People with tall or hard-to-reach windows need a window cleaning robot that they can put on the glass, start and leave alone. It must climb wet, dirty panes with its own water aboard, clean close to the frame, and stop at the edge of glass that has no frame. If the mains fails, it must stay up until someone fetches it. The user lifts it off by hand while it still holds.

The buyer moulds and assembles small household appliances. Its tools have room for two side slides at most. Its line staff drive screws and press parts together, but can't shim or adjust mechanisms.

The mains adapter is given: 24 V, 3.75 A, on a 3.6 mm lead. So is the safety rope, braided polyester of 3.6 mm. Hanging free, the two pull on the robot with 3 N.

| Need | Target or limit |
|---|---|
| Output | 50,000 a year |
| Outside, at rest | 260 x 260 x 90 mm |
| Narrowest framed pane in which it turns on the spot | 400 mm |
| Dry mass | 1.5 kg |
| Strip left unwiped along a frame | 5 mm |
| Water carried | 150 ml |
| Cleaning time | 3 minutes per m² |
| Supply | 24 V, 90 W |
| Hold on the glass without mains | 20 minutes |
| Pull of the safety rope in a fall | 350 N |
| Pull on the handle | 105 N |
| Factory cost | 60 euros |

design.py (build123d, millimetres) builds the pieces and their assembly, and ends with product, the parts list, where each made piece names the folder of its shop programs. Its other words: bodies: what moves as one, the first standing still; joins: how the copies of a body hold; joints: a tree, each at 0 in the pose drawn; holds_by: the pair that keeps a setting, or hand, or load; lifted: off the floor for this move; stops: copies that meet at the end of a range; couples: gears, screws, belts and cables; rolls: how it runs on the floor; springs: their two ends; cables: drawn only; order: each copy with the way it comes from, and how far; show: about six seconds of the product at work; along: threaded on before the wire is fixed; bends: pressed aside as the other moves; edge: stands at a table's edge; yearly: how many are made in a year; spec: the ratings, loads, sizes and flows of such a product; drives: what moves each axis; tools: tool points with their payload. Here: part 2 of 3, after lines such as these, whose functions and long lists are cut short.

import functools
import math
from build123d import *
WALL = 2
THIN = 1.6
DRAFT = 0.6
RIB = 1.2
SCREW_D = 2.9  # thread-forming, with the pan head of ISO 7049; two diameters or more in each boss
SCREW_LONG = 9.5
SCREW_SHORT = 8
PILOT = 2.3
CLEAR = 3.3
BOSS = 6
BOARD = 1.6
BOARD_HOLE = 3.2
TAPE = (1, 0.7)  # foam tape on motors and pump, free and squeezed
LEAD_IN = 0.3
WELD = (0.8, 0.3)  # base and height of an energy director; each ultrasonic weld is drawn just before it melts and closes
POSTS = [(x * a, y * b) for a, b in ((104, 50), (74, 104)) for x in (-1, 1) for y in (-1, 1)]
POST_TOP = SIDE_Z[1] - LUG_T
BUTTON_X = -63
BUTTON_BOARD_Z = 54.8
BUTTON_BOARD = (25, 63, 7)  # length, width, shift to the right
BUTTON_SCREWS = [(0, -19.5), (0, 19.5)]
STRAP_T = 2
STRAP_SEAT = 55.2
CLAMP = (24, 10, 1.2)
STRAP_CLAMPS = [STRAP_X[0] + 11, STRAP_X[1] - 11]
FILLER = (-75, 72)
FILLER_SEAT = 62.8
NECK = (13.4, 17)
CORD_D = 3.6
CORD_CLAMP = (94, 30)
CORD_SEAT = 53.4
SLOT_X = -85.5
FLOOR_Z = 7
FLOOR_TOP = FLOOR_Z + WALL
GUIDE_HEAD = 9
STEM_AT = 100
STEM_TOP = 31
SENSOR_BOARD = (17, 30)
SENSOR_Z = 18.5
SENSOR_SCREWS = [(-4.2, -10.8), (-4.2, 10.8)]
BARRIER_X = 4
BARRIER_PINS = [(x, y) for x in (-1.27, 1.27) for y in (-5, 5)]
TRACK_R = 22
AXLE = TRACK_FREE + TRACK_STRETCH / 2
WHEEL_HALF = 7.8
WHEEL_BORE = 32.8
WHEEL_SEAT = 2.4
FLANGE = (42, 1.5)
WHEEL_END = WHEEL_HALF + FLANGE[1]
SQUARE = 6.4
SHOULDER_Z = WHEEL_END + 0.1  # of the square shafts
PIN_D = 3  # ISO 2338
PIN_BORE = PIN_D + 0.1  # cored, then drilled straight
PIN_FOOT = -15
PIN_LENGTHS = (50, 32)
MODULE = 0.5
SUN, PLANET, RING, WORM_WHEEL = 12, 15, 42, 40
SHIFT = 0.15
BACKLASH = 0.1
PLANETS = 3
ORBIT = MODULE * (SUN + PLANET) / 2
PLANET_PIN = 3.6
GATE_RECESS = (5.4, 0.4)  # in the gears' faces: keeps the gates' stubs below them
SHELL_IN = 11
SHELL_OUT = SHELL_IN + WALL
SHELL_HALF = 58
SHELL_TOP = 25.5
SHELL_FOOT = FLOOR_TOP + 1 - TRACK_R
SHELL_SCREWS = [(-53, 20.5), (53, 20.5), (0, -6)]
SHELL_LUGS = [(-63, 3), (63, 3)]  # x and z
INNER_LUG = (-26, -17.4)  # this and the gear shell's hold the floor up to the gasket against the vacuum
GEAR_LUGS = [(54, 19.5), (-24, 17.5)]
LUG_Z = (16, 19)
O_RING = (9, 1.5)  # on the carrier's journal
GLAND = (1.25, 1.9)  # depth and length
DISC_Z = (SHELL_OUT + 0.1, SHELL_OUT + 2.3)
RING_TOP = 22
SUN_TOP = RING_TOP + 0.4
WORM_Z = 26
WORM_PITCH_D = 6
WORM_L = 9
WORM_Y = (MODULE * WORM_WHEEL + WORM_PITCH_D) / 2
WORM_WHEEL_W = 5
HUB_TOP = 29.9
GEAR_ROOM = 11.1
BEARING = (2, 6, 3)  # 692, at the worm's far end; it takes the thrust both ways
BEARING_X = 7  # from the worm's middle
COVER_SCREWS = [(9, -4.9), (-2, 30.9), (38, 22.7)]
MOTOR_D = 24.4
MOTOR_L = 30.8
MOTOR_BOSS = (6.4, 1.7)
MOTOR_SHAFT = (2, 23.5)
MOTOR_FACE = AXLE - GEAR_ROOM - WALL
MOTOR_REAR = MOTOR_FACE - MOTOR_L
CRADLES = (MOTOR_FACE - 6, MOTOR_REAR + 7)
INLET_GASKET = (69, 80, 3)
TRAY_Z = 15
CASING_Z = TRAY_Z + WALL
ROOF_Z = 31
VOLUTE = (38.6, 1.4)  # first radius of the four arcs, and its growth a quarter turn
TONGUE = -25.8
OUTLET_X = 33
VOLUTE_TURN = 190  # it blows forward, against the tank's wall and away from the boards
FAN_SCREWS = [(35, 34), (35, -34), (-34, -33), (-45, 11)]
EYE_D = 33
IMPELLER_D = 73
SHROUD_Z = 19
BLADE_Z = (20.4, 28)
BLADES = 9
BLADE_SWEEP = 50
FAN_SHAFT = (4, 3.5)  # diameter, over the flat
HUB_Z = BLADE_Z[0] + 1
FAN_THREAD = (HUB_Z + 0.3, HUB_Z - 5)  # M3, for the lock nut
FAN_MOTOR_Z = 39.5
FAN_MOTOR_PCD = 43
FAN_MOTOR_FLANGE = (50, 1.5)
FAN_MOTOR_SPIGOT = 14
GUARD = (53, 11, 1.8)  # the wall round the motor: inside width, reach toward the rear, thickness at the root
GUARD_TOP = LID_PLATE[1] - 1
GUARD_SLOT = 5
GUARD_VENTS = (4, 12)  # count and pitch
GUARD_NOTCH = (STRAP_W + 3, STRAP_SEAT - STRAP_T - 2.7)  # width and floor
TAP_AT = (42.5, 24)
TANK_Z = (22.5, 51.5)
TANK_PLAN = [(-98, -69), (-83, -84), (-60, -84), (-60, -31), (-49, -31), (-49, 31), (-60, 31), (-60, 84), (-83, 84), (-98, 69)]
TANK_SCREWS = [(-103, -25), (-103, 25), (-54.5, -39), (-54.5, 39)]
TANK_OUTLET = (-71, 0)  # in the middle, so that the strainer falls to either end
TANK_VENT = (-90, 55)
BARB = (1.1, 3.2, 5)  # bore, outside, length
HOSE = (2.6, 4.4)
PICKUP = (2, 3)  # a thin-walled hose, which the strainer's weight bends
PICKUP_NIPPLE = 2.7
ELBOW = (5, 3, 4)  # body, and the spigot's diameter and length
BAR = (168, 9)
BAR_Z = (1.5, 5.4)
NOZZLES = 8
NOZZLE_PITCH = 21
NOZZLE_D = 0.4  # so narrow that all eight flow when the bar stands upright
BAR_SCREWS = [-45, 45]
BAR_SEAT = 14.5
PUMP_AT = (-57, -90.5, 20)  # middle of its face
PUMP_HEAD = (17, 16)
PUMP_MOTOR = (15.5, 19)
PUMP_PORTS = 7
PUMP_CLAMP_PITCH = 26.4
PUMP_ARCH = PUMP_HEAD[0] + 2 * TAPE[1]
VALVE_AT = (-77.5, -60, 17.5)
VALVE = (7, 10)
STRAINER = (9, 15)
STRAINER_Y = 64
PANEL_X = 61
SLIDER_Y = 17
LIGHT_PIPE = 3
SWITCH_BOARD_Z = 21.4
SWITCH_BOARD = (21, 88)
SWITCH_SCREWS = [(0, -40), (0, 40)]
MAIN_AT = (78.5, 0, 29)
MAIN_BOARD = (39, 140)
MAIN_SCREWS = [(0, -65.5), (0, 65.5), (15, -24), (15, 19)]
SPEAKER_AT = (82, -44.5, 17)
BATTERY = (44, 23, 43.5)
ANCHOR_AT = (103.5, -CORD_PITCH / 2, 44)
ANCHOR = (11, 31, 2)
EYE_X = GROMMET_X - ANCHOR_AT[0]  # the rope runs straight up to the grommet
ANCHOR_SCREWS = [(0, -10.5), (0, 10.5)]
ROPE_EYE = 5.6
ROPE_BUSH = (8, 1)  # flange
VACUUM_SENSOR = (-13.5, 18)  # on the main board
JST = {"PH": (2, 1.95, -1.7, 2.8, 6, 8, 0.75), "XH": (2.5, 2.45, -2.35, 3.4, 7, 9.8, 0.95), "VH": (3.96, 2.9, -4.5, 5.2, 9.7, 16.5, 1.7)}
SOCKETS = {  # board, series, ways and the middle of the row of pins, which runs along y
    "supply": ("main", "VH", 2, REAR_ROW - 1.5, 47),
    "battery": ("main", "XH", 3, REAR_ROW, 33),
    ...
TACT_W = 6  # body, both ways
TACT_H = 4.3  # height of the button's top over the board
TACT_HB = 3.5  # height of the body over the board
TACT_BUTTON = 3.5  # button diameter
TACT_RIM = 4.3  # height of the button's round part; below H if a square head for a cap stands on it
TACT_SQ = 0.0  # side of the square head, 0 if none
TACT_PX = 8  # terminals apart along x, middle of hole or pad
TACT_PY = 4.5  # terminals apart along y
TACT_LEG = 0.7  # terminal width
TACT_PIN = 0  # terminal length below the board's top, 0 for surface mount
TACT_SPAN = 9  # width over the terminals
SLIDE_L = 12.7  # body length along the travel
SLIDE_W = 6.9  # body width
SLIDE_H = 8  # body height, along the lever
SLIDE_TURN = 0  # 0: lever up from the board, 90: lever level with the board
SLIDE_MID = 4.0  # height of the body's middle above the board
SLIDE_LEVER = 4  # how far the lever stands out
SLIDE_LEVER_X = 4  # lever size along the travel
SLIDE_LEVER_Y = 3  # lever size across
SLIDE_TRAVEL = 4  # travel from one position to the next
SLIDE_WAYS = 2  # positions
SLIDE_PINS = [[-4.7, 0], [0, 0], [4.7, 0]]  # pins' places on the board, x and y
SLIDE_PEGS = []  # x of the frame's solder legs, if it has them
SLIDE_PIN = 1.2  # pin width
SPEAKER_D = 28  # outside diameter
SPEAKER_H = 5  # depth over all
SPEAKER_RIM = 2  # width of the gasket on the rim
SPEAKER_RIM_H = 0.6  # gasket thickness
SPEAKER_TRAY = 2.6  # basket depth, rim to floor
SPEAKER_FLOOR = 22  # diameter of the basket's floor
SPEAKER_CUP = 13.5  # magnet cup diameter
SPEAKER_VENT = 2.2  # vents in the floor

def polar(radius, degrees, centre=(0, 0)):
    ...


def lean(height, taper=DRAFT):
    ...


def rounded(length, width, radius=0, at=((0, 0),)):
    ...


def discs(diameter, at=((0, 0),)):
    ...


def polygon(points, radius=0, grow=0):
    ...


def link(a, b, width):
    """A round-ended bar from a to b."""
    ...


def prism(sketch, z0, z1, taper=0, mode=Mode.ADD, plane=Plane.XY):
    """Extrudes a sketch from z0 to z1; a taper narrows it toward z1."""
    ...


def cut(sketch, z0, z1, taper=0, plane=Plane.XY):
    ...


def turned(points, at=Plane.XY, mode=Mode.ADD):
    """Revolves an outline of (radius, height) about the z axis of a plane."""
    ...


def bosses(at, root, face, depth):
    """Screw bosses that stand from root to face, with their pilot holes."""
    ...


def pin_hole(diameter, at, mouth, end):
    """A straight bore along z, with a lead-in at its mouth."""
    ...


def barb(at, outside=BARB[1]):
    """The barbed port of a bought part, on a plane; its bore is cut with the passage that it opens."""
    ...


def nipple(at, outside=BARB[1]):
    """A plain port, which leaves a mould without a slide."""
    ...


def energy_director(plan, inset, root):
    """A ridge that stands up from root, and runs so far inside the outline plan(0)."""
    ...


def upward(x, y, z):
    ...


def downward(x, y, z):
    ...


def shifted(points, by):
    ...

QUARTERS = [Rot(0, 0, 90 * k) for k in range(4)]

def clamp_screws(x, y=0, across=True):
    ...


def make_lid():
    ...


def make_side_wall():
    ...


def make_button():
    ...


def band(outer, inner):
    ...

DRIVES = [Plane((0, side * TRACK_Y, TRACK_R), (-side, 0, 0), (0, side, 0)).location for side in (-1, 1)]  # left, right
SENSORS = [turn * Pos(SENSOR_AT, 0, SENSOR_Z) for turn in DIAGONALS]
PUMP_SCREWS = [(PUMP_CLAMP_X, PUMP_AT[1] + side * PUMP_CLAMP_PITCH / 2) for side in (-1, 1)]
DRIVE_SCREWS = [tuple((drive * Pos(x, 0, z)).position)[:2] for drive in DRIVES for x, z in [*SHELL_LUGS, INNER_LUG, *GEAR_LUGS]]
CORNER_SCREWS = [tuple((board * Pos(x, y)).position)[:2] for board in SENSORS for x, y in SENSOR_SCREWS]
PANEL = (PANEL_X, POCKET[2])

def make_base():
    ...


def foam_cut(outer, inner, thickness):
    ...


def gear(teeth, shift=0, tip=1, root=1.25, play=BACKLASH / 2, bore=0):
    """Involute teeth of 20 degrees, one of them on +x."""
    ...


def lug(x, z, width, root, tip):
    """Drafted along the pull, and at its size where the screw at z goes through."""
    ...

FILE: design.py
def make_wheel_cover():
    """The outer flange, welded to its wheel on the bench."""
    bore, spigot = WHEEL_BORE / 2 - 1.3, WHEEL_BORE / 2 - 0.08
    with BuildPart() as cover:
        turned([(bore, WHEEL_END), (FLANGE[0] / 2, WHEEL_END), (FLANGE[0] / 2, WHEEL_HALF), (spigot, WHEEL_HALF), (spigot, WHEEL_HALF - WHEEL_SEAT),
                (spigot - 0.3, WHEEL_HALF - WHEEL_SEAT - 0.4), (bore + 0.1, WHEEL_HALF - WHEEL_SEAT - 0.4)])
    return cover.part


def square_shaft():
    with BuildPart() as shaft:
        prism(rounded(SQUARE, SQUARE, 0.8), SHOULDER_Z, -SHOULDER_Z, DRAFT)
        chamfer(shaft.faces().sort_by(Axis.Z)[0].edges(), LEAD_IN)
    add(shaft.part)


def make_planet_carrier():
    """It runs on the pin over its whole length; only its journal and square leave the gear case."""
    journal, disc, pin, top = O_RING[0] / 2, ORBIT + PLANET_PIN / 2 + 1.2, PLANET_PIN / 2, RING_TOP + 0.2
    with BuildPart() as carrier:
        turned([(0, SHOULDER_Z), (journal - LEAD_IN, SHOULDER_Z), (journal, SHOULDER_Z + 2 * LEAD_IN), (journal, DISC_Z[0]), (disc, DISC_Z[0]), (disc, DISC_Z[1]),
                (0, DISC_Z[1])])
        cut(rounded(2, 2 * disc, at=[(-disc, 0)]), *DISC_Z)  # a flat keeps the gate's stub off the ring gear
        square_shaft()
        for k in range(PLANETS):
            turned([(0, DISC_Z[1]), (pin, DISC_Z[1]), (pin - lean(top - DISC_Z[1]), top - LEAD_IN), (pin - LEAD_IN - 0.1, top), (0, top)],
                    upward(*polar(ORBIT, 360 * k / PLANETS), 0))
        pin_hole(PIN_BORE, (0, 0), DISC_Z[1], -SHOULDER_Z)
    return carrier.part


def make_idler_bush():
    with BuildPart() as bush:
        prism(discs(SQUARE + 4), SHOULDER_Z, SHELL_IN - 0.2)
        square_shaft()
        pin_hole(PIN_BORE, (0, 0), SHELL_IN - 0.2, -SHOULDER_Z)
    return bush.part


def make_o_ring():
    with BuildPart() as ring:
        Torus(sum(O_RING) / 2, O_RING[1] / 2)
    return ring.part


def tooth_ends(teeth, shift, z):
    """Bevels the lower ends of a gear's teeth, so that they find their way into mesh."""
    root, tip = MODULE * (teeth / 2 + shift - 1), MODULE * (teeth / 2 + shift + 1) + 0.1
    turned([(root, z), (tip, z), (tip, z + 2 * LEAD_IN)], mode=Mode.SUBTRACT)


def make_planet():
    low, high = DISC_Z[1] + 0.1, RING_TOP + 0.1
    with BuildPart() as planet:
        prism(gear(PLANET, -SHIFT), low, high)
        tooth_ends(PLANET, -SHIFT, low)
        cut(discs(PLANET_PIN + 0.2), low, high, DRAFT)
        cut(discs(GATE_RECESS[0]), high, high - GATE_RECESS[1])
    return planet.part


WORM_ANGLE = math.degrees(math.atan(MODULE / WORM_PITCH_D))


def make_worm_wheel(hobbed=True):
    """Sun, hub and worm wheel in one; its web keeps the planets on their pins. The wheel's teeth lean by the worm's lead angle, right-handed."""
    low, high, foot = WORM_Z - WORM_WHEEL_W / 2, WORM_Z + WORM_WHEEL_W / 2, DISC_Z[1] + 0.15
    hub, rim, web, pitch = 3.5, 7.6, SUN_TOP + 1.8, MODULE * WORM_WHEEL / 2
    twist = math.degrees(lean(WORM_WHEEL_W, WORM_ANGLE) / pitch)
    with BuildPart() as wheel:
        if hobbed:
            teeth = gear(WORM_WHEEL)
            loft([Pos(0, 0, z) * Rot(0, 0, side * twist / 2) * teeth for z, side in ((low, -1), (high, 1))], ruled=True)
        else:
            prism(discs(2 * (pitch + MODULE) + 0.05), high, low, DRAFT)
        turned([(0, SUN_TOP), (rim + 1.3, SUN_TOP), (rim + 1.5, low), (0, low)])
        cut(discs(2 * rim), high, web, 2)
        prism(discs(2 * hub), web, HUB_TOP, 1)
        prism(gear(SUN, SHIFT), SUN_TOP, foot)
        tooth_ends(SUN, SHIFT, foot)
        cut(discs(GATE_RECESS[0] + 0.6), HUB_TOP, HUB_TOP - GATE_RECESS[1])
        pin_hole(PIN_BORE, (0, 0), HUB_TOP - GATE_RECESS[1], foot)
    return wheel.part


WORM_LEAD = math.pi * MODULE
WORM_D = WORM_PITCH_D + 2 * MODULE
WORM_ROOT = WORM_PITCH_D - 2.5 * MODULE
WORM_TIP = 0.38  # width of the groove's floor
WORM_BORE = MOTOR_SHAFT[0]
WORM_NOSE = 3.1  # bears on the bearing's inner ring


def make_worm():
    """One start, right-handed, about z; the groove crosses +x in the middle."""
    mouth, turns = WORM_TIP / 2 + lean(WORM_D / 2 + 0.1 - WORM_ROOT / 2, 20), 4
    with BuildPart() as groove:
        with BuildLine() as helix:
            Helix(WORM_LEAD, WORM_LEAD, WORM_PITCH_D / 2)
        with BuildSketch(Plane.XZ):
            Polygon((WORM_ROOT / 2, -WORM_TIP / 2), (WORM_D / 2 + 0.1, -mouth), (WORM_D / 2 + 0.1, mouth), (WORM_ROOT / 2, WORM_TIP / 2), align=None)
        sweep(path=helix.line, is_frenet=True)
    with BuildPart() as worm:
        Cylinder(WORM_D / 2, WORM_L, rotation=(0, 0, 90))
        for k in range(-turns, turns):
            add(Pos(0, 0, k * WORM_LEAD) * groove.part, mode=Mode.SUBTRACT)
        prism(discs(WORM_NOSE), WORM_L / 2, BEARING_X)
        pin_hole(WORM_BORE, (0, 0), -WORM_L / 2, BEARING_X)
    return worm.part


def make_worm_bearing_inner():
    with BuildPart() as ring:
        prism(band(discs(WORM_NOSE), discs(BEARING[0])), 0, BEARING[2])
    return ring.part


def make_worm_bearing_outer():
    """With its balls and shields."""
    bore, shield, outside, width = WORM_NOSE / 2 + 0.05, BEARING[1] / 2 - 0.5, BEARING[1] / 2, BEARING[2]
    with BuildPart() as ring:
        turned([(bore, 0.3), (shield, 0.3), (shield, 0), (outside, 0), (outside, width), (shield, width), (shield, width - 0.3), (bore, width - 0.3)])
    return ring.part


def hood_plan(inset=0, foot=SHELL_FOOT):
    x, top = SHELL_HALF - inset, SHELL_TOP - inset
    with BuildSketch() as plan:
        Polygon((-x, foot), (x, foot), (x, top), (-x, top), align=None)
        fillet(plan.vertices().group_by(Axis.Y)[-1], 5 - inset)
    return plan.sketch


def hood_room():
    """Inside the track shell: open below, and solid in the upper corners, where the screws go."""
    x, top, foot = SHELL_HALF - WALL, SHELL_TOP - WALL, SHELL_FOOT - 1
    side = [(x, foot), (x, top - 6), (x - 4, top - 6), (x - 6, top - 4), (x - 6, top)]
    return polygon(side + [(-a, b) for a, b in reversed(side)])


def lug_hole(x, z):
    """The plane on a lug's top, where its screw bears."""
    return Plane((x, LUG_Z[1] - TRACK_R, z), (1, 0, 0), (0, 1, 0))


def make_track_shell():
    axles = [(-AXLE, 0), (AXLE, 0)]
    with BuildPart() as shell:
        prism(hood_plan(foot=SHELL_FOOT - 1), SHELL_IN, -SHELL_OUT, DRAFT)
        prism(hood_plan(), SHELL_IN, -SHELL_OUT, mode=Mode.INTERSECT)  # the slide forms its foot level, so that it squeezes the gasket evenly
        cut(hood_room(), SHELL_IN, -SHELL_IN, DRAFT)
        prism(discs(BOSS + 0.5, SHELL_SCREWS[2:]), -SHELL_IN, SHELL_IN, DRAFT)
        cut(discs(PILOT, SHELL_SCREWS), SHELL_IN, SHELL_IN - SCREW_LONG, DRAFT)
        cut(discs(3.6, SHELL_SCREWS), -SHELL_OUT, SHELL_IN - SCREW_LONG - THIN, DRAFT)  # cores the bosses from behind
        prism(discs(7, axles), -SHELL_OUT, PIN_FOOT - 1.4, 2)
        prism(discs(7, axles), -SHELL_IN, -WHEEL_END - 0.3)  # thrust faces
        for at in axles:
            pin_hole(PIN_D + 0.08, at, -WHEEL_END - 0.3, PIN_FOOT - 0.3)
        for x, z in SHELL_LUGS:
            lug(x - math.copysign(1, x), z, 10, SHELL_IN, z - 4)
        lug(*INNER_LUG, 6.4, -SHELL_OUT, INNER_LUG[1] - 3)
        for x, z in [*SHELL_LUGS, INNER_LUG]:
            cut(discs(CLEAR), 1, -4, plane=lug_hole(x, z))
    return shell.part


def gear_case_plan(grow=0):
    """Round the worm wheel and the worm."""
    reach, top, rise = GEAR_ROOM + grow, WORM_Y + WORM_D / 2 + 1 + grow, 0.4 * grow  # the wall thins toward the gasket
    with BuildSketch() as plan:
        with BuildLine():
            Polyline((AXLE - reach, rise), (AXLE - reach, top), (AXLE + reach, top), (AXLE + reach, rise))
            ThreePointArc((AXLE + reach, rise), (AXLE, rise - reach), (AXLE - reach, rise))
        make_face()
    return plan.sketch


def gear_room():
    """Inside the gear case, which keeps a block in one corner for the worm's bearing."""
    with BuildSketch() as room:
        add(gear_case_plan())
        add(rounded(10, 10, at=[(AXLE + BEARING_X - RIB + 5, WORM_Y - BEARING[1] / 2 - RIB + 5)]), mode=Mode.SUBTRACT)
        add(discs(2 * GEAR_ROOM, [(AXLE, 0)]))
    return room.sketch


BAY = (MOTOR_REAR - 0.4, MOTOR_FACE, MOTOR_D / 2 + TAPE[1])  # rear, front, half width
BAY_POCKETS = [(BAY[0], CRADLES[1] - 0.8), (CRADLES[1] + 0.8, CRADLES[0] - 0.8), (CRADLES[0] + 0.8, BAY[1] + lean(BAY[2]))]
MOTOR_AXIS = Plane((0, WORM_Y, WORM_Z), (0, 0, 1), (1, 0, 0))
SPIGOT = 0.8


def bay_plan(rear=BAY[0] - WALL, front=BAY[1] + WALL, half=BAY[2] + THIN):
    return rounded(front - rear, 2 * half, at=[((rear + front) / 2, WORM_Y)])


def motor_seats(play=0):
    """Cuts what holds the motor: its can, the boss on its face, the worm's bearing between two shoulders, and the way out for its encoder."""
    for rib in CRADLES:
        cut(discs(MOTOR_D + play), rib - 1.2, rib + 1.2, plane=MOTOR_AXIS)
    cut(discs(MOTOR_BOSS[0] + 0.1), MOTOR_FACE - 1, MOTOR_FACE + WALL + 0.5, plane=MOTOR_AXIS)
    cut(discs(BEARING[1]), AXLE + BEARING_X - 0.02, AXLE + BEARING_X + BEARING[2] + 0.02, plane=MOTOR_AXIS)
    cut(discs(BEARING[1] - 1.4), AXLE, AXLE + GEAR_ROOM, plane=MOTOR_AXIS)
    cut(discs(MOTOR_D - 3), BAY[0] - WALL - 1, BAY[0] + 1, plane=MOTOR_AXIS)


def cover_ears(width):
    with BuildSketch() as ears:
        for x, y in COVER_SCREWS:
            add(link((x, y), (x, y + math.copysign(3.6, WORM_Y - y)), width))
    return ears.sketch


def make_gear_shell():
    """Closes the track shell. On its dry outer side stand the motor bed and the gear case, with the ring gear in it; an O-ring seals the output."""
    ring_tip, slope, axle = MODULE * (RING / 2 - 0.55 - SHIFT), lean(WORM_Z - SHELL_OUT), [(AXLE, 0)]
    inner, gland, pin_end = SHELL_HALF - WALL - 0.1, O_RING[0] + 2 * GLAND[0], PIN_FOOT + PIN_LENGTHS[1]
    with BuildSketch() as coring:  # under the worm
        add(rounded(2 * GEAR_ROOM, WORM_D + 2, 1, [(AXLE, WORM_Y)]))
        add(discs(2 * GEAR_ROOM + 3, axle), mode=Mode.SUBTRACT)
    with BuildSketch() as plate:
        add(hood_plan())
        add(bay_plan(BAY[0] - WALL - slope, BAY[1] + WALL + slope, BAY[2] + THIN + slope))
        add(cover_ears(BOSS + 2 * slope))
    with BuildPart() as shell:
        prism(plate.sketch, SHELL_IN, SHELL_OUT)
        prism(gear_case_plan(THIN + slope), SHELL_OUT, WORM_Z, DRAFT)
        prism(bay_plan(BAY[0] - WALL - slope, BAY[1] + WALL + slope, BAY[2] + THIN + slope), SHELL_OUT, WORM_Z, DRAFT)
        prism(discs(BOSS + 2 * slope, COVER_SCREWS), SHELL_OUT, WORM_Z + SPIGOT, DRAFT)
        prism(cover_ears(3), SHELL_OUT, WORM_Z, DRAFT)
        cut(gear_room(), WORM_Z, RING_TOP, DRAFT)
        cut(coring.sketch, SHELL_IN, RING_TOP - THIN, DRAFT)
        cut(Pos(AXLE, 0) * gear(RING, -SHIFT, 1.15, 0.55, -BACKLASH / 2), RING_TOP, DISC_Z[1] - 0.1)
        turned([(0, SHELL_OUT), (ring_tip - 0.2, SHELL_OUT), (ring_tip - 0.05, DISC_Z[1] - 0.1), (ring_tip - 0.05, RING_TOP - 2 * LEAD_IN),
                (ring_tip + 0.7, RING_TOP), (0, RING_TOP)], upward(AXLE, 0, 0), Mode.SUBTRACT)  # room for the carrier, and the lead-in of the teeth
        prism(discs(gland + 3, axle), SHELL_IN, SHELL_IN - 1.1)
        pin_hole(gland, axle[0], SHELL_OUT, SHELL_OUT - GLAND[1])
        cut(discs(O_RING[0] + 0.4, axle), SHELL_OUT, SHOULDER_Z)
        for rear, front in BAY_POCKETS:
            cut(bay_plan(rear, front, BAY[2]), WORM_Z, SHELL_OUT, DRAFT)
        motor_seats()
        cut(discs(PILOT, COVER_SCREWS), WORM_Z + SPIGOT, SHELL_OUT, DRAFT)
        prism(rounded(2 * inner - 20, RIB + 0.2, at=[(0, SHELL_TOP - WALL - 0.2 - RIB / 2)]), SHELL_IN, SHELL_IN - 1.2, 12)  # lips lead it into the track shell
        prism(rounded(RIB + 0.2, 24, at=[(side * (inner - RIB / 2 - 0.1), 3) for side in (-1, 1)]), SHELL_IN, SHELL_IN - 1.2, 12)
        prism(discs(7.4, [(-AXLE, 0)]), SHELL_OUT, pin_end + 1.4, 2)
        pin_hole(PIN_D - 0.08, (-AXLE, 0), SHELL_IN, pin_end)
        cut(discs(CLEAR, SHELL_SCREWS), SHELL_IN, SHELL_OUT)
        for x, z in GEAR_LUGS:
            lug(x, z, 7.6, SHELL_OUT, z + 3.6)
            cut(discs(CLEAR), 1, -4, plane=lug_hole(x, z))
    return shell.part


def make_motor_cover():
    roof, pin_end = WORM_Z + WORM_D / 2 + 1.2, PIN_FOOT + PIN_LENGTHS[0]
    with BuildPart() as barrel:
        prism(discs(2 * (BAY[2] + THIN) - 0.1), BAY[0] - 3, BAY[1] + 3, plane=MOTOR_AXIS)
        prism(bay_plan(half=BAY[2] + 3), WORM_Z, WORM_Z + MOTOR_D, DRAFT, Mode.INTERSECT)
    with BuildPart() as room:
        for rear, front in BAY_POCKETS:
            prism(bay_plan(rear, front, BAY[2] + 3), WORM_Z, WORM_Z + MOTOR_D, DRAFT)
        prism(discs(2 * BAY[2]), BAY[0] - 3, BAY[1] + 3, mode=Mode.INTERSECT, plane=MOTOR_AXIS)
    with BuildPart() as cover:
        add(barrel.part)
        prism(gear_case_plan(THIN), WORM_Z, roof + THIN, DRAFT)
        prism(cover_ears(BOSS + 2.4), WORM_Z, WORM_Z + SPIGOT + WALL)
        cut(gear_room(), WORM_Z, roof, DRAFT)
        add(room.part, mode=Mode.SUBTRACT)
        motor_seats(0.3)
        prism(discs(7, [(AXLE, 0)]), roof, HUB_TOP + 0.2)  # thrust face
        prism(discs(7, [(AXLE, 0)]), roof + THIN, pin_end + 1.5, 2)
        pin_hole(PIN_D - 0.08, (AXLE, 0), HUB_TOP + 0.2, pin_end)
        cut(discs(BOSS + 0.15, COVER_SCREWS), WORM_Z, WORM_Z + SPIGOT)
        cut(discs(CLEAR, COVER_SCREWS), WORM_Z, WORM_Z + SPIGOT + WALL)
    return cover.part


def dowel_pin(length):
    with BuildPart() as pin:
        prism(discs(PIN_D), 0, length)
        chamfer(pin.edges().filter_by(GeomType.CIRCLE), 0.3)
    return pin.part


def make_drive_pin():
    return dowel_pin(PIN_LENGTHS[0])


def make_idler_pin():
    return dowel_pin(PIN_LENGTHS[1])


def make_track_motor():
    """Size 370, its face on z = 0, with the encoder's board and the root of its lead behind it."""
    board = -MOTOR_L - 3
    with BuildPart() as motor:
        prism(discs(MOTOR_D), 0, -MOTOR_L)
        fillet(motor.edges().filter_by(GeomType.CIRCLE), 0.8)
        prism(discs(MOTOR_BOSS[0]), 0, MOTOR_BOSS[1])
        prism(rounded(0.6, 2.4, at=[(-8, 0), (8, 0)]), -MOTOR_L, board)
        prism(discs(21), board, board - 1.2)
        prism(rounded(13, 3, at=[(0, -8)]), board - 1.2, board - 4.8)
        prism(rounded(4, 1.5, at=[(-5, 6.2), (5, 6.2)]), board - 1.2, board - 4.2)  # Hall sensors
        cut(discs(MOTOR_SHAFT[0] + 0.04), board - 2, MOTOR_BOSS[1])
        cut(discs(MOTOR_D - 9), -4, -MOTOR_L + 6)
    return motor.part


def foam_tape(bore, width):
    """Lines 140 degrees of a bore whose axis is x, at its free thickness."""
    with BuildPart() as tape:
        with BuildSketch(Plane.XZ):
            with Locations((0, (bore - TAPE[0]) / 2)):
                Rectangle(width, TAPE[0])
        revolve([face.rotate(Axis.X, -70) for face in tape.pending_faces], Axis.X, 140)
    return tape.part


def make_motor_tape():
    """The cover presses the motor into its bed through it, so that it can't turn."""
    return foam_tape(2 * BAY[2], 15)


def make_track_rotor():
    with BuildPart() as rotor:
        prism(discs(MOTOR_SHAFT[0]), -MOTOR_L - 7.5, MOTOR_SHAFT[1])
        prism(discs(MOTOR_SHAFT[0] + 0.05), *(AXLE - MOTOR_FACE + side * (WORM_L / 2 - 1) for side in (-1, 1)))  # knurl for the worm
        prism(discs(MOTOR_D - 9.6), -4.3, -MOTOR_L + 6.3)  # armature
        prism(discs(10), -MOTOR_L - 4.8, -MOTOR_L - 7.5)  # encoder magnet
    return rotor.part


# ---------------------------------------------------------------- Fan


def volute_plan(grow=0, mouth=0):
    """Four tangent arcs from the tongue round to the outlet."""
    first, step = VOLUTE[0] + grow, VOLUTE[1]
    centres = [(x * step / 2, y * step / 2) for x, y in ((1, 1), (-1, 1), (-1, -1), (1, -1))]
    tongue = math.degrees(math.asin((TONGUE + grow - step / 2) / first))
    tip, last = polar(first, tongue, centres[0]), polar(first + 3 * step, 270, centres[3])
    with BuildSketch() as plan:
        with BuildLine():
            for k, (start, size) in enumerate(((tongue, -tongue), (0, 90), (90, 90), (180, 90))):
                CenterArc(centres[k], first + k * step, start, size)
            Polyline(last, (OUTLET_X + mouth, last[1]), (OUTLET_X + mouth, tip[1]), tip)
        make_face()
        if grow <= 0:
            fillet(plan.vertices().sort_by_distance(tip)[0], 0.5 - grow)
    return Rot(0, 0, VOLUTE_TURN) * plan.sketch


def fan_ears():
    with BuildSketch() as ears:
        for x, y in FAN_SCREWS:
            add(link((x, y), (0.8 * x, 0.8 * y), 8))
    return ears.sketch


FAN_MOTOR_SCREWS = [polar(FAN_MOTOR_PCD / 2, 60 + 120 * k) for k in range(3)]
SHROUD_BORE = EYE_D + 4


def make_fan_tray():
    seal, eye = sum(INLET_GASKET[:2]) / 4, EYE_D / 2
    with BuildSketch() as tongue:  # locates and seals the casing
        add(volute_plan(-0.1, 4))
        add(volute_plan(-1.3, 6), mode=Mode.SUBTRACT)
        add(volute_plan(THIN, -1), mode=Mode.INTERSECT)
    with BuildPart() as tray:
        prism(volute_plan(THIN + 0.2), TRAY_Z, CASING_Z)
        prism(fan_ears(), TRAY_Z, CASING_Z)
        prism(tongue.sketch, CASING_Z, CASING_Z + 1.2)
        turned([(seal - 1.2, TRAY_Z), (seal + 1.2, TRAY_Z), (seal + 1, FLOOR_TOP + 2), (seal - 1, FLOOR_TOP + 2)])  # presses the gasket
        turned([(0, CASING_Z), (eye + 1.4, CASING_Z), (eye + 1.3, BLADE_Z[0]), (0, BLADE_Z[0])])
        turned([(0, TRAY_Z), (eye + 1.6, TRAY_Z), (eye + 0.1, TRAY_Z + 1.5), (eye, BLADE_Z[0]), (0, BLADE_Z[0])], mode=Mode.SUBTRACT)
        cut(discs(CLEAR, FAN_SCREWS), TRAY_Z, CASING_Z)
    return tray.part


def outlet_bevel():
    """What is taken off the outlet, so that the mould shuts on it at 4 degrees."""
    top = ROOF_Z + WALL
    with BuildPart() as bevel:
        prism(Rot(0, 0, VOLUTE_TURN) * rounded(10, 26, at=[(OUTLET_X + 4.9 - lean(top - CASING_Z, 4), TONGUE - 11.6)]), top, CASING_Z, 4)
    return bevel.part


def motor_guard(root):
    """Keeps the lid's slack leads off the rotor, and props the lid when a hand presses the robot on the glass."""
    (width, reach, wall), (vents, pitch) = GUARD, GUARD_VENTS
    with BuildPart() as guard:
        prism(link((0, 0), (reach, 0), width + 2 * wall), root, GUARD_TOP, DRAFT)
        cut(link((0, 0), (reach, 0), width + 2 * lean(GUARD_TOP - root)), GUARD_TOP, root, DRAFT)
        cut(rounded(width, GUARD_NOTCH[0], at=[(-width / 2, 0)]), GUARD_TOP, GUARD_NOTCH[1], DRAFT)  # for the strap's front end
        cut(rounded(width, GUARD_SLOT, at=[(reach + width / 2, 0)]), GUARD_TOP, FAN_MOTOR_Z, DRAFT)  # for the motor's lead
        slots = [(reach / 2 + (k - (vents - 1) / 2) * pitch, -width / 2) for k in range(vents)]
        cut(rounded(GUARD_SLOT, width, at=slots), GUARD_TOP, FAN_MOTOR_Z, DRAFT)  # cooling air, on the side away from those leads
    add(guard.part)


def make_fan_casing():
    top = ROOF_Z + WALL
    with BuildPart() as casing:
        prism(volute_plan(THIN + 0.2), CASING_Z, top, DRAFT)
        prism(fan_ears(), CASING_Z, CASING_Z + THIN)
        cut(volute_plan(0, 2), CASING_Z, ROOF_Z, DRAFT)
        add(outlet_bevel(), mode=Mode.SUBTRACT)
        motor_guard(top)
        inside, outside = casing.faces().filter_by_position(Axis.Z, top - 0.1, top + 0.1).sort_by(lambda face: len(face.inner_wires()))
        fillet(inside.edges() + outside.inner_wires().edges(), GUARD[2] / 2)  # the guard's root
        bosses(FAN_MOTOR_SCREWS, top, FAN_MOTOR_Z, SCREW_SHORT - 0.9)
        prism(discs(FAN_MOTOR_SPIGOT + 2 * THIN), top, top + 3, 1)
        for x, y in FAN_MOTOR_SCREWS:
            prism(link((0.35 * x, 0.35 * y), (0.9 * x, 0.9 * y), RIB), top, top + 2.5)
        cut(discs(FAN_MOTOR_SPIGOT + 0.3), top + 3, ROOF_Z, 1)  # centres the motor
        cut(discs(CLEAR, FAN_SCREWS), CASING_Z, CASING_Z + THIN)
    return casing.part


def fan_shaft_plan(play=0):
    diameter, flat = FAN_SHAFT
    with BuildSketch() as plan:
        Circle((diameter + play) / 2)
        with Locations((flat - diameter + play / 2, 0)):
            Rectangle(diameter, diameter + 1, mode=Mode.INTERSECT)
    return plan.sketch


def make_impeller():
    """Back plate, hub and backward-curved blades; it turns anticlockwise, seen from above."""
    inner, outer, back = SHROUD_BORE / 2 + 2.1, IMPELLER_D / 2 - 0.9, BLADE_Z[1] + THIN
    with BuildLine() as line:
        ThreePointArc(polar(inner, 0), polar((inner + outer) / 2 - 0.5, -0.55 * BLADE_SWEEP), polar(outer, -BLADE_SWEEP))

    def blades(width):
        with BuildSketch() as plan:
            with PolarLocations(0, BLADES):
                SlotArc(line.wire(), width)
        return plan.sketch

    with BuildPart() as impeller:
        prism(discs(IMPELLER_D), BLADE_Z[1], back)
        prism(blades(1.4), BLADE_Z[1], BLADE_Z[0] + WELD[1], DRAFT)
        prism(blades(WELD[0]), BLADE_Z[0] + WELD[1], BLADE_Z[0], 45)  # energy directors
        turned([(0, BLADE_Z[1]), (5.6, BLADE_Z[1]), (4.4, BLADE_Z[1] - 1.5), (4, HUB_Z), (0, HUB_Z)])
        cut(fan_shaft_plan(0.03), BLADE_Z[0], back)
    return impeller.part


def make_impeller_shroud():
    bore = SHROUD_BORE / 2
    with BuildPart() as shroud:  # its collar centres it between the blades
        turned([(bore, SHROUD_Z), (IMPELLER_D / 2, SHROUD_Z), (IMPELLER_D / 2, BLADE_Z[0]), (bore + 1.4, BLADE_Z[0]), (bore + 1.3, BLADE_Z[0] + 1),
                (bore, BLADE_Z[0] + 1)])
    return shroud.part

def make_fan_stator():
    """Flange on z = 0, bearing tube, driver board and wound stack."""
    flange = FAN_MOTOR_FLANGE[1]
    with BuildPart() as stator:
        prism(discs(FAN_MOTOR_FLANGE[0]), 0, flange)
        prism(discs(FAN_MOTOR_SPIGOT), 0, ROOF_Z - FAN_MOTOR_Z + 0.2)
        prism(discs(36), flange, flange + 2)
        prism(rounded(6, 12, at=[(20.5, 0)]), flange, flange + 2.5)  # root of the lead
        prism(discs(12), flange + 2, 16)
        with BuildSketch(Plane.XY.offset(6)):
            with PolarLocations(9.3, 9):
                RectangleRounded(8.6, 3.8, 1)
        extrude(amount=9)
        cut(discs(FAN_SHAFT[0] + 0.04), -10, 17)
        cut(discs(CLEAR, FAN_MOTOR_SCREWS), 0, flange)
    return stator.part


def make_fan_rotor():
    shoulder = BLADE_Z[1] + THIN - FAN_MOTOR_Z
    with BuildPart() as rotor:
        turned([(0, 18.5), (16.5, 18.5), (17.5, 17.5), (17.5, 5), (14.2, 5), (14.2, 16.3), (0, 16.3)])
        cut(discs(5, [polar(10.5, 60 * k) for k in range(6)]), 16, 19)
        prism(discs(FAN_SHAFT[0]), 17, shoulder)
        prism(discs(7), shoulder + 1, shoulder)  # collar, on which the nut draws the impeller
        prism(fan_shaft_plan(), shoulder, FAN_THREAD[0] - FAN_MOTOR_Z)
        prism(discs(3), *(z - FAN_MOTOR_Z for z in FAN_THREAD))
    return rotor.part


def make_fan_nut():
    """ISO 10511 M3."""
    with BuildPart() as nut:
        with BuildSketch():
            RegularPolygon(5.5 / 2, 6, major_radius=False)
        extrude(amount=2.4)
        turned([(0, 2.4), (2.6, 2.4), (2.6, 3.5), (2.2, 4), (0, 4)])
        cut(discs(3), 0, 4)
    return nut.part



TANK_FLOOR = TANK_Z[0] + 1.8
TANK_RIM = TANK_FLOOR + WELD[1]  # of the shell
BAR_RIM = BAR_Z[1] - WELD[1]
PICKUP_Z = TANK_Z[0] + ELBOW[2] + 1.4  # root of its nipple
STRAINER_AT = (TANK_OUTLET[0], STRAINER_Y, TANK_FLOOR + STRAINER[0] / 2)
OUTLET_AT = (*TANK_OUTLET, TANK_Z[0] - ELBOW[0] / 2)  # corners of the two elbows
INLET_AT = (SLOT_X, 0, BAR_Z[1] + ELBOW[2] + ELBOW[0] / 2 + 0.2)
ELBOW_ARM = 3  # from the corner to the barb


def tank_plan(inset=0):
    with BuildSketch() as plan:
        add(polygon(TANK_PLAN, 4))
        if inset:
            offset(amount=-inset)
    return plan.sketch


def make_tank_shell():
    roof = TANK_Z[1] - THIN
    with BuildPart() as shell:
        prism(tank_plan(), TANK_RIM, TANK_Z[1], DRAFT)
        cut(tank_plan(THIN), TANK_RIM, roof, DRAFT)
        prism(discs(NECK[1], [FILLER]), TANK_Z[1], FILLER_SEAT, DRAFT)
        cut(discs(NECK[0] + 0.2, [FILLER]), roof, FILLER_SEAT, DRAFT)
        cut(discs(1.5, [TANK_VENT]), roof, TANK_Z[1])
    return shell.part


def make_tank_floor():
    with BuildSketch() as tongue:
        add(tank_plan(THIN + 0.1))
        add(tank_plan(THIN + 0.1 + RIB), mode=Mode.SUBTRACT)
    with BuildPart() as floor:
        prism(tank_plan(), TANK_Z[0], TANK_FLOOR)
        for x, y in TANK_SCREWS:
            prism(link((x, y), (x + math.copysign(8, FILLER[0] - x), y), 8), TANK_Z[0], TANK_FLOOR)
        prism(tongue.sketch, TANK_FLOOR, TANK_FLOOR + 1.5)
        energy_director(tank_plan, THIN / 2, TANK_FLOOR)
        prism(discs(ELBOW[1] + 2 * THIN, [TANK_OUTLET]), TANK_FLOOR, PICKUP_Z, DRAFT)
        nipple(upward(*TANK_OUTLET, PICKUP_Z), PICKUP_NIPPLE)
        pin_hole(ELBOW[1] + 0.06, TANK_OUTLET, TANK_Z[0], TANK_Z[0] + ELBOW[2] + 0.2)
        cut(discs(BARB[0], [TANK_OUTLET]), TANK_Z[0], PICKUP_Z + BARB[2])
        cut(discs(CLEAR, TANK_SCREWS), TANK_Z[0], TANK_FLOOR)
    return floor.part


def bar_plan(inset=0):
    reach = (BAR[0] - BAR[1]) / 2
    return link((0, -reach), (0, reach), BAR[1] - 2 * inset)


def make_nozzle_bar():
    nozzles = [(0, (k - (NOZZLES - 1) / 2) * NOZZLE_PITCH) for k in range(NOZZLES)]
    with BuildPart() as bar:
        prism(bar_plan(), BAR_RIM, BAR_Z[0], 1)
        cut(bar_plan(THIN), BAR_RIM, BAR_Z[0] + 1.4, 1)
        energy_director(bar_plan, THIN / 2, BAR_RIM)
        cut(discs(1.2, nozzles), BAR_Z[0], BAR_Z[0] + 0.6)
        cut(discs(NOZZLE_D, nozzles), BAR_Z[0], BAR_Z[0] + 1.4)
    return bar.part


def make_nozzle_cover():
    socket = INLET_AT[2] - ELBOW[0] / 2
    with BuildPart() as cover:
        prism(bar_plan(), BAR_Z[1], FLOOR_Z)
        prism(bar_plan(THIN + 0.1), BAR_Z[1], BAR_RIM - 0.6)  # locates it for welding
        bosses([(0, y) for y in BAR_SCREWS], FLOOR_Z, BAR_SEAT, SCREW_LONG - 1.4)
        prism(discs(ELBOW[1] + 2 * THIN), FLOOR_Z, socket)
        pin_hole(ELBOW[1] + 0.06, (0, 0), socket, BAR_Z[1])
        cut(discs(BARB[0] + 0.2), BAR_RIM - 0.6, BAR_Z[1])
    return cover.part


def make_hose_elbow():
    """About its corner: the spigot on +z, the barb toward -y."""
    half = ELBOW[0] / 2
    with BuildPart() as elbow:
        prism(discs(ELBOW[0]), -half, half)
        prism(discs(ELBOW[1]), half, half + ELBOW[2])
        prism(discs(HOSE[1]), 0, ELBOW_ARM, plane=Plane.XZ)
        barb(Plane.XZ.offset(ELBOW_ARM))
        cut(discs(BARB[0] + 0.3), -1, half + ELBOW[2])
        cut(discs(BARB[0]), 0, ELBOW_ARM + BARB[2], plane=Plane.XZ)
    return elbow.part


def make_pump():
    """Along z from its face; the ports point to -z."""
    ports, end = [(-PUMP_PORTS / 2, 0), (PUMP_PORTS / 2, 0)], PUMP_HEAD[1] + PUMP_MOTOR[1]
    with BuildPart() as pump:
        prism(discs(PUMP_HEAD[0]), 0, PUMP_HEAD[1])
        prism(discs(PUMP_MOTOR[0]), PUMP_HEAD[1], end)
        prism(rounded(2, 0.5, at=[(-4.5, 0), (4.5, 0)]), end, end + 2)
        for x, y in ports:
            barb(downward(x, y, 0))
        cut(discs(BARB[0], ports), -BARB[2], 3)
        cut(discs(PUMP_PORTS + 4), 2, 4)  # pumping chamber
    return pump.part


def make_pump_tape():
    """Stuck into the clamp."""
    return foam_tape(PUMP_ARCH, 7)


def make_pump_clamp():
    """A saddle over the pump's head, with its axis along x."""
    along = Plane.YZ
    with BuildPart() as clamp:
        prism(discs(PUMP_ARCH + 2 * RIB), -5, 5, plane=along)
        prism(rounded(8, PUMP_CLAMP_PITCH), 0, PUMP_HEAD[0], 1, Mode.INTERSECT)
        prism(link((0, -PUMP_CLAMP_PITCH / 2), (0, PUMP_CLAMP_PITCH / 2), 8), 0, WALL, 1)
        cut(discs(PUMP_ARCH), -5, 5, plane=along)
        cut(discs(CLEAR, [(0, -PUMP_CLAMP_PITCH / 2), (0, PUMP_CLAMP_PITCH / 2)]), 0, WALL)
    return clamp.part


def make_valve():
    with BuildPart() as valve:
        prism(discs(VALVE[0]), -VALVE[1] / 2, VALVE[1] / 2)
        chamfer(valve.edges().filter_by(GeomType.CIRCLE), 1)
        barb(upward(0, 0, VALVE[1] / 2))
        barb(downward(0, 0, -VALVE[1] / 2))
        cut(discs(BARB[0]), -VALVE[1], VALVE[1])
    return valve.part


def make_strainer():
    with BuildPart() as strainer:
        prism(discs(STRAINER[0]), 0, STRAINER[1])
        barb(downward(0, 0, 0), PICKUP[0] + 0.6)
        cut(discs(BARB[0]), -BARB[2], STRAINER[1])
        cut(discs(5), STRAINER[1] - 4, STRAINER[1])
    return strainer.part


def make_vent_membrane():
    return foam_cut(discs(8), None, 0.3)


def hose(points, radius, size=HOSE):
    with BuildPart() as tube:
        with BuildLine() as path:
            FilletPolyline(*points, radius=radius)
        with BuildSketch(Plane(points[0], z_dir=Vector(points[1]) - Vector(points[0]))):
            Circle(size[1] / 2)
            Circle(size[0] / 2, mode=Mode.SUBTRACT)
        sweep(path=path.wire())
    return tube.part


def cable_tie(round_):
    """A small one, drawn tight on a hose of that diameter and cut off."""
    with BuildPart() as tie:
        prism(discs(round_ + 1.4), -0.8, 0.8)
        prism(rounded(2.8, 2.6, 0.4, [(0, round_ / 2 + 1.6)]), -1.4, 1.4)
        cut(discs(round_ - 0.2), -1.4, 1.4)
    return tie.part


def make_hose_tie():
    return cable_tie(HOSE[1])


def make_pickup_tie():
    return cable_tie(PICKUP[1])


def make_pickup_hose():
    (x, y), (_, v, w), crown = TANK_OUTLET, STRAINER_AT, PICKUP_Z + BARB[2] + 10.5
    return hose([(x, y, PICKUP_Z), (x, y, crown), (x, y + 20, crown), (x, v - 14, w), (x, v, w)], 10, PICKUP)


def make_suction_hose():
    (x, y, z), (u, v, w) = PUMP_AT, OUTLET_AT
    y += PUMP_PORTS / 2
    return hose([(x, y, z), (u, y, z), (u, v - ELBOW_ARM, w)], 9)


def make_pressure_hose():
    (x, y, z), (u, v, w) = PUMP_AT, VALVE_AT
    y -= PUMP_PORTS / 2
    return hose([(x, y, z), (u, y, z), (u, v - 13, w), (u, v - VALVE[1] / 2, w)], 14)


def make_nozzle_hose():
    (x, y, z), (u, v, w) = VALVE_AT, INLET_AT
    return hose([(x, y + VALVE[1] / 2, z), (x, y + 24, z), (u, v - 15, w), (u, v - ELBOW_ARM, w)], 20)


# ---------------------------------------------------------------- Electrics


def socket_pins(series, ways):
    return [(0, (k - (ways - 1) / 2) * JST[series][0]) for k in range(ways)]


def bare_board(name, size, screws, leads=(), lead_hole=0):
    with BuildPart() as board:
        prism(rounded(*size[:2], 2), 0, BOARD)
        cut(discs(BOARD_HOLE, screws), 0, BOARD)
        for on, series, ways, *at in SOCKETS.values():
            if on == name:
                cut(discs(JST[series][-1], shifted(socket_pins(series, ways), at)), 0, BOARD)
        if leads:
            cut(discs(lead_hole, leads), 0, BOARD)
    return board.part


def make_main_board():
    return bare_board("main", MAIN_BOARD, MAIN_SCREWS)


def make_button_board():
    return bare_board("button", BUTTON_BOARD, shifted(BUTTON_SCREWS, (0, -BUTTON_BOARD[2])))


def make_switch_board():
    return bare_board("switch", SWITCH_BOARD, SWITCH_SCREWS, [(0, SLIDER_Y - PANEL[1] + y) for y, _ in SLIDE_PINS], SLIDE_PIN + 0.4)


def make_corner_board():
    return bare_board("corner", SENSOR_BOARD, SENSOR_SCREWS, shifted(BARRIER_PINS, (BARRIER_X, 0)), 0.8)


def socket_plan(series, ways, inset=0):
    pitch, end, low, high = JST[series][:4]
    return rounded(high - low - 2 * inset, (ways - 1) * pitch + 2 * (end - inset), at=[((low + high) / 2, 0)])


def plug_key(series):
    return rounded(1, 1.6, at=[(JST[series][2] + 0.5, 0)])


def shroud(series, ways, plane=Plane.XY):
    height = JST[series][4]
    prism(socket_plan(series, ways), 0, height, plane=plane)
    cut(socket_plan(series, ways, 0.5), 1.7, height, plane=plane)
    cut(plug_key(series), 1.7, height, plane=plane)


def make_socket(series, ways):
    with BuildPart() as socket:
        shroud(series, ways)
        prism(discs(0.65 * JST[series][-1], socket_pins(series, ways)), 0, -BOARD - 1.5)
    return socket.part


SIDE_ENTRY = Plane((0.25, 0, JST["PH"][3]), (0, 0, -1), (1, 0, 0))


def make_side_socket():
    with BuildPart() as socket:
        shroud("PH", 5, SIDE_ENTRY)
        prism(discs(0.5, socket_pins("PH", 5)), 3, -BOARD - 1.2)
        prism(rounded(1, 0.5, at=shifted(socket_pins("PH", 5), (0.25, 0))), 2.5, 3.05)
    return socket.part


def make_plug(series, ways):
    height, mated = JST[series][4:6]
    with BuildPart() as plug:
        prism(socket_plan(series, ways, 0.48), 1.7, mated)
        prism(plug_key(series), 2.5, mated)
        prism(socket_plan(series, ways), mated - 0.8, mated)  # grip
    return plug.part


def make_vacuum_sensor():
    """XGZP6859D, its port on +z."""
    with BuildPart() as sensor:
        prism(rounded(7, 7), 0.2, 3.5)
        prism(rounded(0.8, 2, at=[(x, y) for x in (-2.54, 0, 2.54) for y in (-4, 4)]), 0, 0.4)
        nipple(upward(0, 0, 3.5))
        cut(discs(BARB[0]), 2, 3.5 + BARB[2])
    return sensor.part


def make_vacuum_hose():
    (x, y), (u, v), z = TAP_AT, *shifted([VACUUM_SENSOR], MAIN_AT), MAIN_AT[2] + BOARD + 3.5
    return hose([(x, y, FLOOR_TOP), (x, y, z + 16), (u, v, z + 16), (u, v, z)], 10.5)


def make_tact_body():
    side, pin = TACT_W / 2, TACT_PX / 2
    leg = [(side - 0.3, 1), (side - 0.3, 1.3), (side + 0.7, 1.3), (side + 0.7, 0.3), (TACT_SPAN / 2, 0.3), (TACT_SPAN / 2, 0), (side + 0.4, 0), (side + 0.4, 1)]
    if TACT_PIN:  # kinked, so that it holds in the board until it is soldered
        leg = [(side - 0.3, 1), (side - 0.3, 1.3), (pin + 0.15, 1.3), (pin + 0.15, 0), (TACT_SPAN / 2, -1), (pin + 0.15, -2), (pin + 0.1, -TACT_PIN),
               (pin - 0.1, -TACT_PIN), (pin - 0.15, -2), (TACT_SPAN / 2 - 0.3, -1), (pin - 0.15, 0), (pin - 0.15, 1)]
    with BuildPart() as body:
        with Locations((0, 0, (TACT_HB - 0.4) / 2)):
            Box(TACT_W, TACT_W, TACT_HB - 0.4)
        with Locations((0, 0, TACT_HB - 0.2)):
            Box(TACT_W - 0.3, TACT_W - 0.3, 0.4)  # the steel cover
        with Locations(*[(s * 0.38 * TACT_W, t * 0.38 * TACT_W, TACT_HB + 0.1) for s in (-1, 1) for t in (-1, 1)]):
            Cylinder(0.07 * TACT_W, 0.2)  # the pegs that rivet it on
        with Locations((0, 0, TACT_HB)):
            Cylinder(TACT_BUTTON / 2 + 0.1, 2.6, mode=Mode.SUBTRACT)
        for y in (-TACT_PY / 2, TACT_PY / 2):
            with BuildSketch(Plane.XZ.offset(y)):
                with BuildLine():
                    Polyline(*leg, close=True)
                make_face()
                mirror(about=Plane.YZ)
            extrude(amount=TACT_LEG / 2, both=True)
    return body.part


def make_tact_button():
    with BuildPart() as button:
        with Locations((0, 0, TACT_HB - 0.8)):
            Cylinder(TACT_BUTTON / 2, TACT_RIM - TACT_HB + 0.8, align=(Align.CENTER, Align.CENTER, Align.MIN))
        chamfer(button.faces().sort_by(Axis.Z)[-1].edges(), 0.15)
        if TACT_SQ:
            with Locations((0, 0, (TACT_RIM + TACT_H) / 2)):
                Box(TACT_SQ, TACT_SQ, TACT_H - TACT_RIM)  # a cap presses onto it
    return button.part


def make_slide_body():
    run = SLIDE_TRAVEL * (SLIDE_WAYS - 1)
    with BuildPart() as body:
        with Locations(Location((0, 0, SLIDE_MID), (SLIDE_TURN, 0, 0))):
            Box(SLIDE_L - 0.4, SLIDE_W - 0.4, SLIDE_H)  # base
            with Locations((0, 0, 0.4)):
                Box(SLIDE_L, SLIDE_W, SLIDE_H - 0.8)  # steel frame folded round it
            with Locations((0, 0, SLIDE_H / 2)):
                Box(SLIDE_LEVER_X + run + 0.2, SLIDE_LEVER_Y + 0.2, 2, mode=Mode.SUBTRACT)
        with Locations(*[(x, y, -1.2) for x, y in SLIDE_PINS]):
            Box(SLIDE_PIN, 0.4, 4)
        for x in SLIDE_PEGS:
            with Locations((x, 0, -1)):
                Box(0.3, 1.1, 4)
    return body.part


def make_slide_lever():
    with BuildPart() as lever:
        with Locations(Location((-SLIDE_TRAVEL * (SLIDE_WAYS - 1) / 2, 0, SLIDE_MID), (SLIDE_TURN, 0, 0))):
            with Locations((0, 0, SLIDE_H / 2 - 0.95)):
                Box(SLIDE_LEVER_X, SLIDE_LEVER_Y, SLIDE_LEVER + 0.95, align=(Align.CENTER, Align.CENTER, Align.MIN))
    return lever.part


def make_speaker_basket():
    a, b, g = SPEAKER_D / 2 - SPEAKER_RIM - 0.8, SPEAKER_FLOOR / 2, -SPEAKER_RIM_H
    with BuildPart() as basket:
        with BuildSketch(Plane.XZ):  # 0.5 mm sheet, pressed to a tray with a flat rim
            with BuildLine():
                Polyline((0, -SPEAKER_TRAY), (b, -SPEAKER_TRAY), (a, g), (SPEAKER_D / 2, g), (SPEAKER_D / 2, g - 0.5), (a + 0.5, g - 0.5), (b + 0.4, -SPEAKER_TRAY - 0.5), (0, -SPEAKER_TRAY - 0.5), close=True)
            make_face()
        revolve(axis=Axis.Z)
        with PolarLocations((SPEAKER_CUP + SPEAKER_FLOOR) / 4, 6):
            Cylinder(SPEAKER_VENT / 2, 100, mode=Mode.SUBTRACT)
        with Locations((0, 0, -SPEAKER_H)):
            Cylinder(SPEAKER_CUP / 2, SPEAKER_H - SPEAKER_TRAY, align=(Align.CENTER, Align.CENTER, Align.MIN))  # the magnet in its cup
        fillet(basket.edges().group_by(Axis.Z)[0], 0.5)
    return basket.part


def make_speaker_cone():
    a, g, c = SPEAKER_D / 2 - SPEAKER_RIM, -SPEAKER_RIM_H, SPEAKER_CUP * 0.36
    roll, low = 0.07 * SPEAKER_D, -SPEAKER_TRAY + 0.6
    with BuildPart() as cone:
        with BuildSketch(Plane.XZ):  # rim, roll, cone and dome: one curve drawn twice, 0.25 mm apart
            with BuildLine():
                for up in (0, 0.25):
                    Line((a - 0.02, g + up), (a - 0.8, g + up))
                    ThreePointArc((a - 0.8, g + up), (a - 0.8 - roll / 2, g + up + 0.1 * roll), (a - 0.8 - roll, g + up))
                    Line((a - 0.8 - roll, g + up), (c, low + up))
                    ThreePointArc((c, low + up), (c / 2, low + up + 0.19 * c), (0, low + up + 0.25 * c))
                Line((a - 0.02, g), (a - 0.02, g + 0.25))
                Line((0, low + 0.25 * c), (0, low + 0.25 * c + 0.25))
            make_face()
        revolve(axis=Axis.Z)
    return cone.part


def make_speaker_gasket():
    with BuildPart() as gasket:
        Cylinder(SPEAKER_D / 2, SPEAKER_RIM_H, align=(Align.CENTER, Align.CENTER, Align.MAX))
        Cylinder(SPEAKER_D / 2 - SPEAKER_RIM, SPEAKER_RIM_H, align=(Align.CENTER, Align.CENTER, Align.MAX), mode=Mode.SUBTRACT)
    return gasket.part


def make_speaker_terminals():
    wide = (SPEAKER_FLOOR - SPEAKER_CUP) / 2 - 0.6
    with BuildPart() as terminals:
        with Locations((0, -(SPEAKER_FLOOR + SPEAKER_CUP) / 4, -SPEAKER_TRAY - 0.5)):
            Box(SPEAKER_CUP * 0.38, wide, 0.6, align=(Align.CENTER, Align.CENTER, Align.MAX))
        with Locations((-SPEAKER_CUP * 0.1, -(SPEAKER_FLOOR + SPEAKER_CUP) / 4, -SPEAKER_TRAY - 1.1), (SPEAKER_CUP * 0.1, -(SPEAKER_FLOOR + SPEAKER_CUP) / 4, -SPEAKER_TRAY - 1.1)):
            Cylinder(min(wide, SPEAKER_CUP * 0.2) * 0.4, 0.2, align=(Align.CENTER, Align.CENTER, Align.MAX))  # solder
    return terminals.part


def make_light_barrier():
    """ITR9608: the vane passes along x through its slot."""
    with BuildPart() as barrier:
        prism(rounded(6, 13), 0, 10.8)
        cut(rounded(6, 5), 2.6, 10.8)
        prism(rounded(0.45, 0.45, at=BARRIER_PINS), 0, -BOARD - 1)
    return barrier.part


def make_light_pipe():
    with BuildPart() as pipe:
        turned([(0, FLOOR_Z - 0.6), (1.7, FLOOR_Z - 0.6), (2, FLOOR_Z), (LIGHT_PIPE / 2, FLOOR_Z), (LIGHT_PIPE / 2, SWITCH_BOARD_Z - 2),
                (0, SWITCH_BOARD_Z - 2)])
    return pipe.part


def make_battery():
    with BuildPart() as pack:
        prism(rounded(*BATTERY[:2]), 0, BATTERY[2])
        fillet(pack.edges().filter_by(Axis.X), 1.5)
    return pack.part


def make_rope_bush():
    bore, shank, top = CORD_D / 2 + 0.2, ROPE_EYE / 2 - 0.05, ANCHOR[2] + 0.05
    with BuildPart() as bush:
        turned([(bore, -ROPE_BUSH[1]), (ROPE_BUSH[0] / 2, -ROPE_BUSH[1]), (ROPE_BUSH[0] / 2, 0), (shank, 0), (shank, top), (shank + 0.35, top),
                (shank - 0.1, top + 1.2), (bore + 0.3, top + 1.2), (bore, top)])
    return bush.part


def make_knot():
    with BuildPart() as knot:
        turned([(CORD_D / 2, 0), (3, 0), (4.5, -2), (4.5, -7), (3, -9), (CORD_D / 2, -9)])
    return knot.part


def tapping_screw(length):
    """Pan head with a cross recess; it bears on z = 0."""
    with BuildPart() as screw:
        turned([(0, -length), (0.3, -length), (SCREW_D / 2, 2.3 - length), (SCREW_D / 2, 0), (2.75, 0), (2.75, 1.4), (1.8, 2.4), (0, 2.4)])
        cut(rounded(3, 0.7), 2.4, 1)
        cut(rounded(0.7, 3), 2.4, 1)
    return screw.part


def make_long_screw():
    return tapping_screw(SCREW_LONG)


def make_short_screw():
    return tapping_screw(SCREW_SHORT)


def make_pad_screw():
    with BuildPart() as screw:
        add(tapping_screw(SCREW_LONG))
        prism(discs(GUIDE_HEAD), 0, 0.8)  # the washer is part of its head
    return screw.part


# ---------------------------------------------------------------- Places

OVER = Rot(180, 0, 0)
PLANET_PLACES = [Pos(*polar(ORBIT, 360 * k / PLANETS, (AXLE, 0))) for k in range(PLANETS)]
MOTOR_PLACE = Plane((MOTOR_FACE, WORM_Y, WORM_Z), (0, 0, 1), (1, 0, 0)).location
WORM_PLACE = Plane((AXLE, WORM_Y, WORM_Z), (0, -1, 0), (1, 0, 0)).location
PUMP_PLACE = Plane(PUMP_AT, (0, 1, 0), (1, 0, 0)).location
BEARING_PLACE = WORM_PLACE * Pos(0, 0, BEARING_X)
FEET = [turn * Pos(STEM_AT, STEM_AT, 0) for turn in QUARTERS]
CLAMP_PLACES = [*(Location((x, 0, STRAP_SEAT - STRAP_T - CLAMP[2]), (0, 0, 90)) for x in STRAP_CLAMPS), Pos(*CORD_CLAMP, CORD_SEAT - CLAMP[2])]
TACT_PLACE = Pos(BUTTON_X, 0, BUTTON_BOARD_Z + BOARD)
SWITCH_PLACE = Plane((PANEL_X, SLIDER_Y, SWITCH_BOARD_Z), (0, -1, 0), (0, 0, -1)).location
SLIDER_ON = SLIDER_Y + SLIDE_TRAVEL / 2
EYE_PLACE = Pos(*ANCHOR_AT) * Pos(EYE_X, 0)
KNOT_PLACE = EYE_PLACE * Pos(0, 0, -ROPE_BUSH[1])
SPEAKER_PLACE = Location(SPEAKER_AT, (0, 0, 90))
BOARDS = {"main": [Pos(*MAIN_AT)], "switch": [Pos(*PANEL, SWITCH_BOARD_Z)], "corner": SENSORS, "button": [Pos(BUTTON_X, BUTTON_BOARD[2], BUTTON_BOARD_Z)]}
# Each socket: its name, its kind, which board of its sort it stands on, and its place
PORTS = [(name, (series, ways), n, board * Pos(x, y, BOARD)) for name, (on, series, ways, x, y) in SOCKETS.items() for n, board in enumerate(BOARDS[on])]
UPRIGHT, SIDEWAYS = PORTS[:-1], PORTS[-1][3]
MATED = [*UPRIGHT, (*PORTS[-1][:3], SIDEWAYS * SIDE_ENTRY.location)]


def heads(points, z, turn=Location()):
    return [Pos(x, y, z) * turn for x, y in points]


LONG_SCREWS = {
    "left shell": [DRIVES[0] * at for at in heads(SHELL_SCREWS, SHELL_OUT)],
    "left cover": [DRIVES[0] * at for at in heads(COVER_SCREWS, WORM_Z + SPIGOT + WALL)],
    "right shell": [DRIVES[1] * at for at in heads(SHELL_SCREWS, SHELL_OUT)],
    "right cover": [DRIVES[1] * at for at in heads(COVER_SCREWS, WORM_Z + SPIGOT + WALL)],
    "drives": heads(DRIVE_SCREWS, LUG_Z[1]),
    "fan": heads(FAN_SCREWS, CASING_Z + THIN),
    "nozzle bar": heads([(SLOT_X, y) for y in BAR_SCREWS], BAR_SEAT + WALL),
    "pump": heads(PUMP_SCREWS, PUMP_AT[2] + WALL),
    "tank": heads(TANK_SCREWS, TANK_FLOOR),
    "flags": [foot * Pos(0, 0, STEM_TOP + WALL) for foot in FEET],
    "anchor": heads(shifted(ANCHOR_SCREWS, ANCHOR_AT), ANCHOR_AT[2] + ANCHOR[2]),
    "clamps": [plate * at for plate in CLAMP_PLACES for at in heads(clamp_screws(0, across=False), 0, OVER)],
    "housing": heads(POSTS, POST_TOP - WALL, OVER),
}
SHORT_SCREWS = {
    "fan motor": heads(FAN_MOTOR_SCREWS, FAN_MOTOR_Z + FAN_MOTOR_FLANGE[1]),
    "corner boards": heads(CORNER_SCREWS, SENSOR_Z + BOARD),
    "switch board": heads(shifted(SWITCH_SCREWS, PANEL), SWITCH_BOARD_Z + BOARD),
    "main board": heads(shifted(MAIN_SCREWS, MAIN_AT), MAIN_AT[2] + BOARD),
    "button board": heads(shifted(BUTTON_SCREWS, (BUTTON_X, 0)), BUTTON_BOARD_Z, OVER),
}


def copies(places, piece):
    return [place * piece for place in places]


def sockets(*kind):
    return copies([place for _, its, _, place in UPRIGHT if its == kind], make_socket(*kind))


def plugs(*kind):
    return copies([place for _, its, _, place in MATED if its == kind], make_plug(*kind))


def in_drives(piece, *places):
    return [drive * place * piece for drive in DRIVES for place in places or [Location()]]


if __name__ == "__main__":
    drive_axle, idler_axle = Pos(AXLE, 0), Pos(-AXLE, 0)
    assembly = Compound(children=[
        Location() * make_base(),  # Base-1
        Location() * make_side_wall(),  # Side wall-1
        Location() * make_lid(),  # Lid-1
        Pos(BUTTON_X, 0) * make_button(),  # Button-1
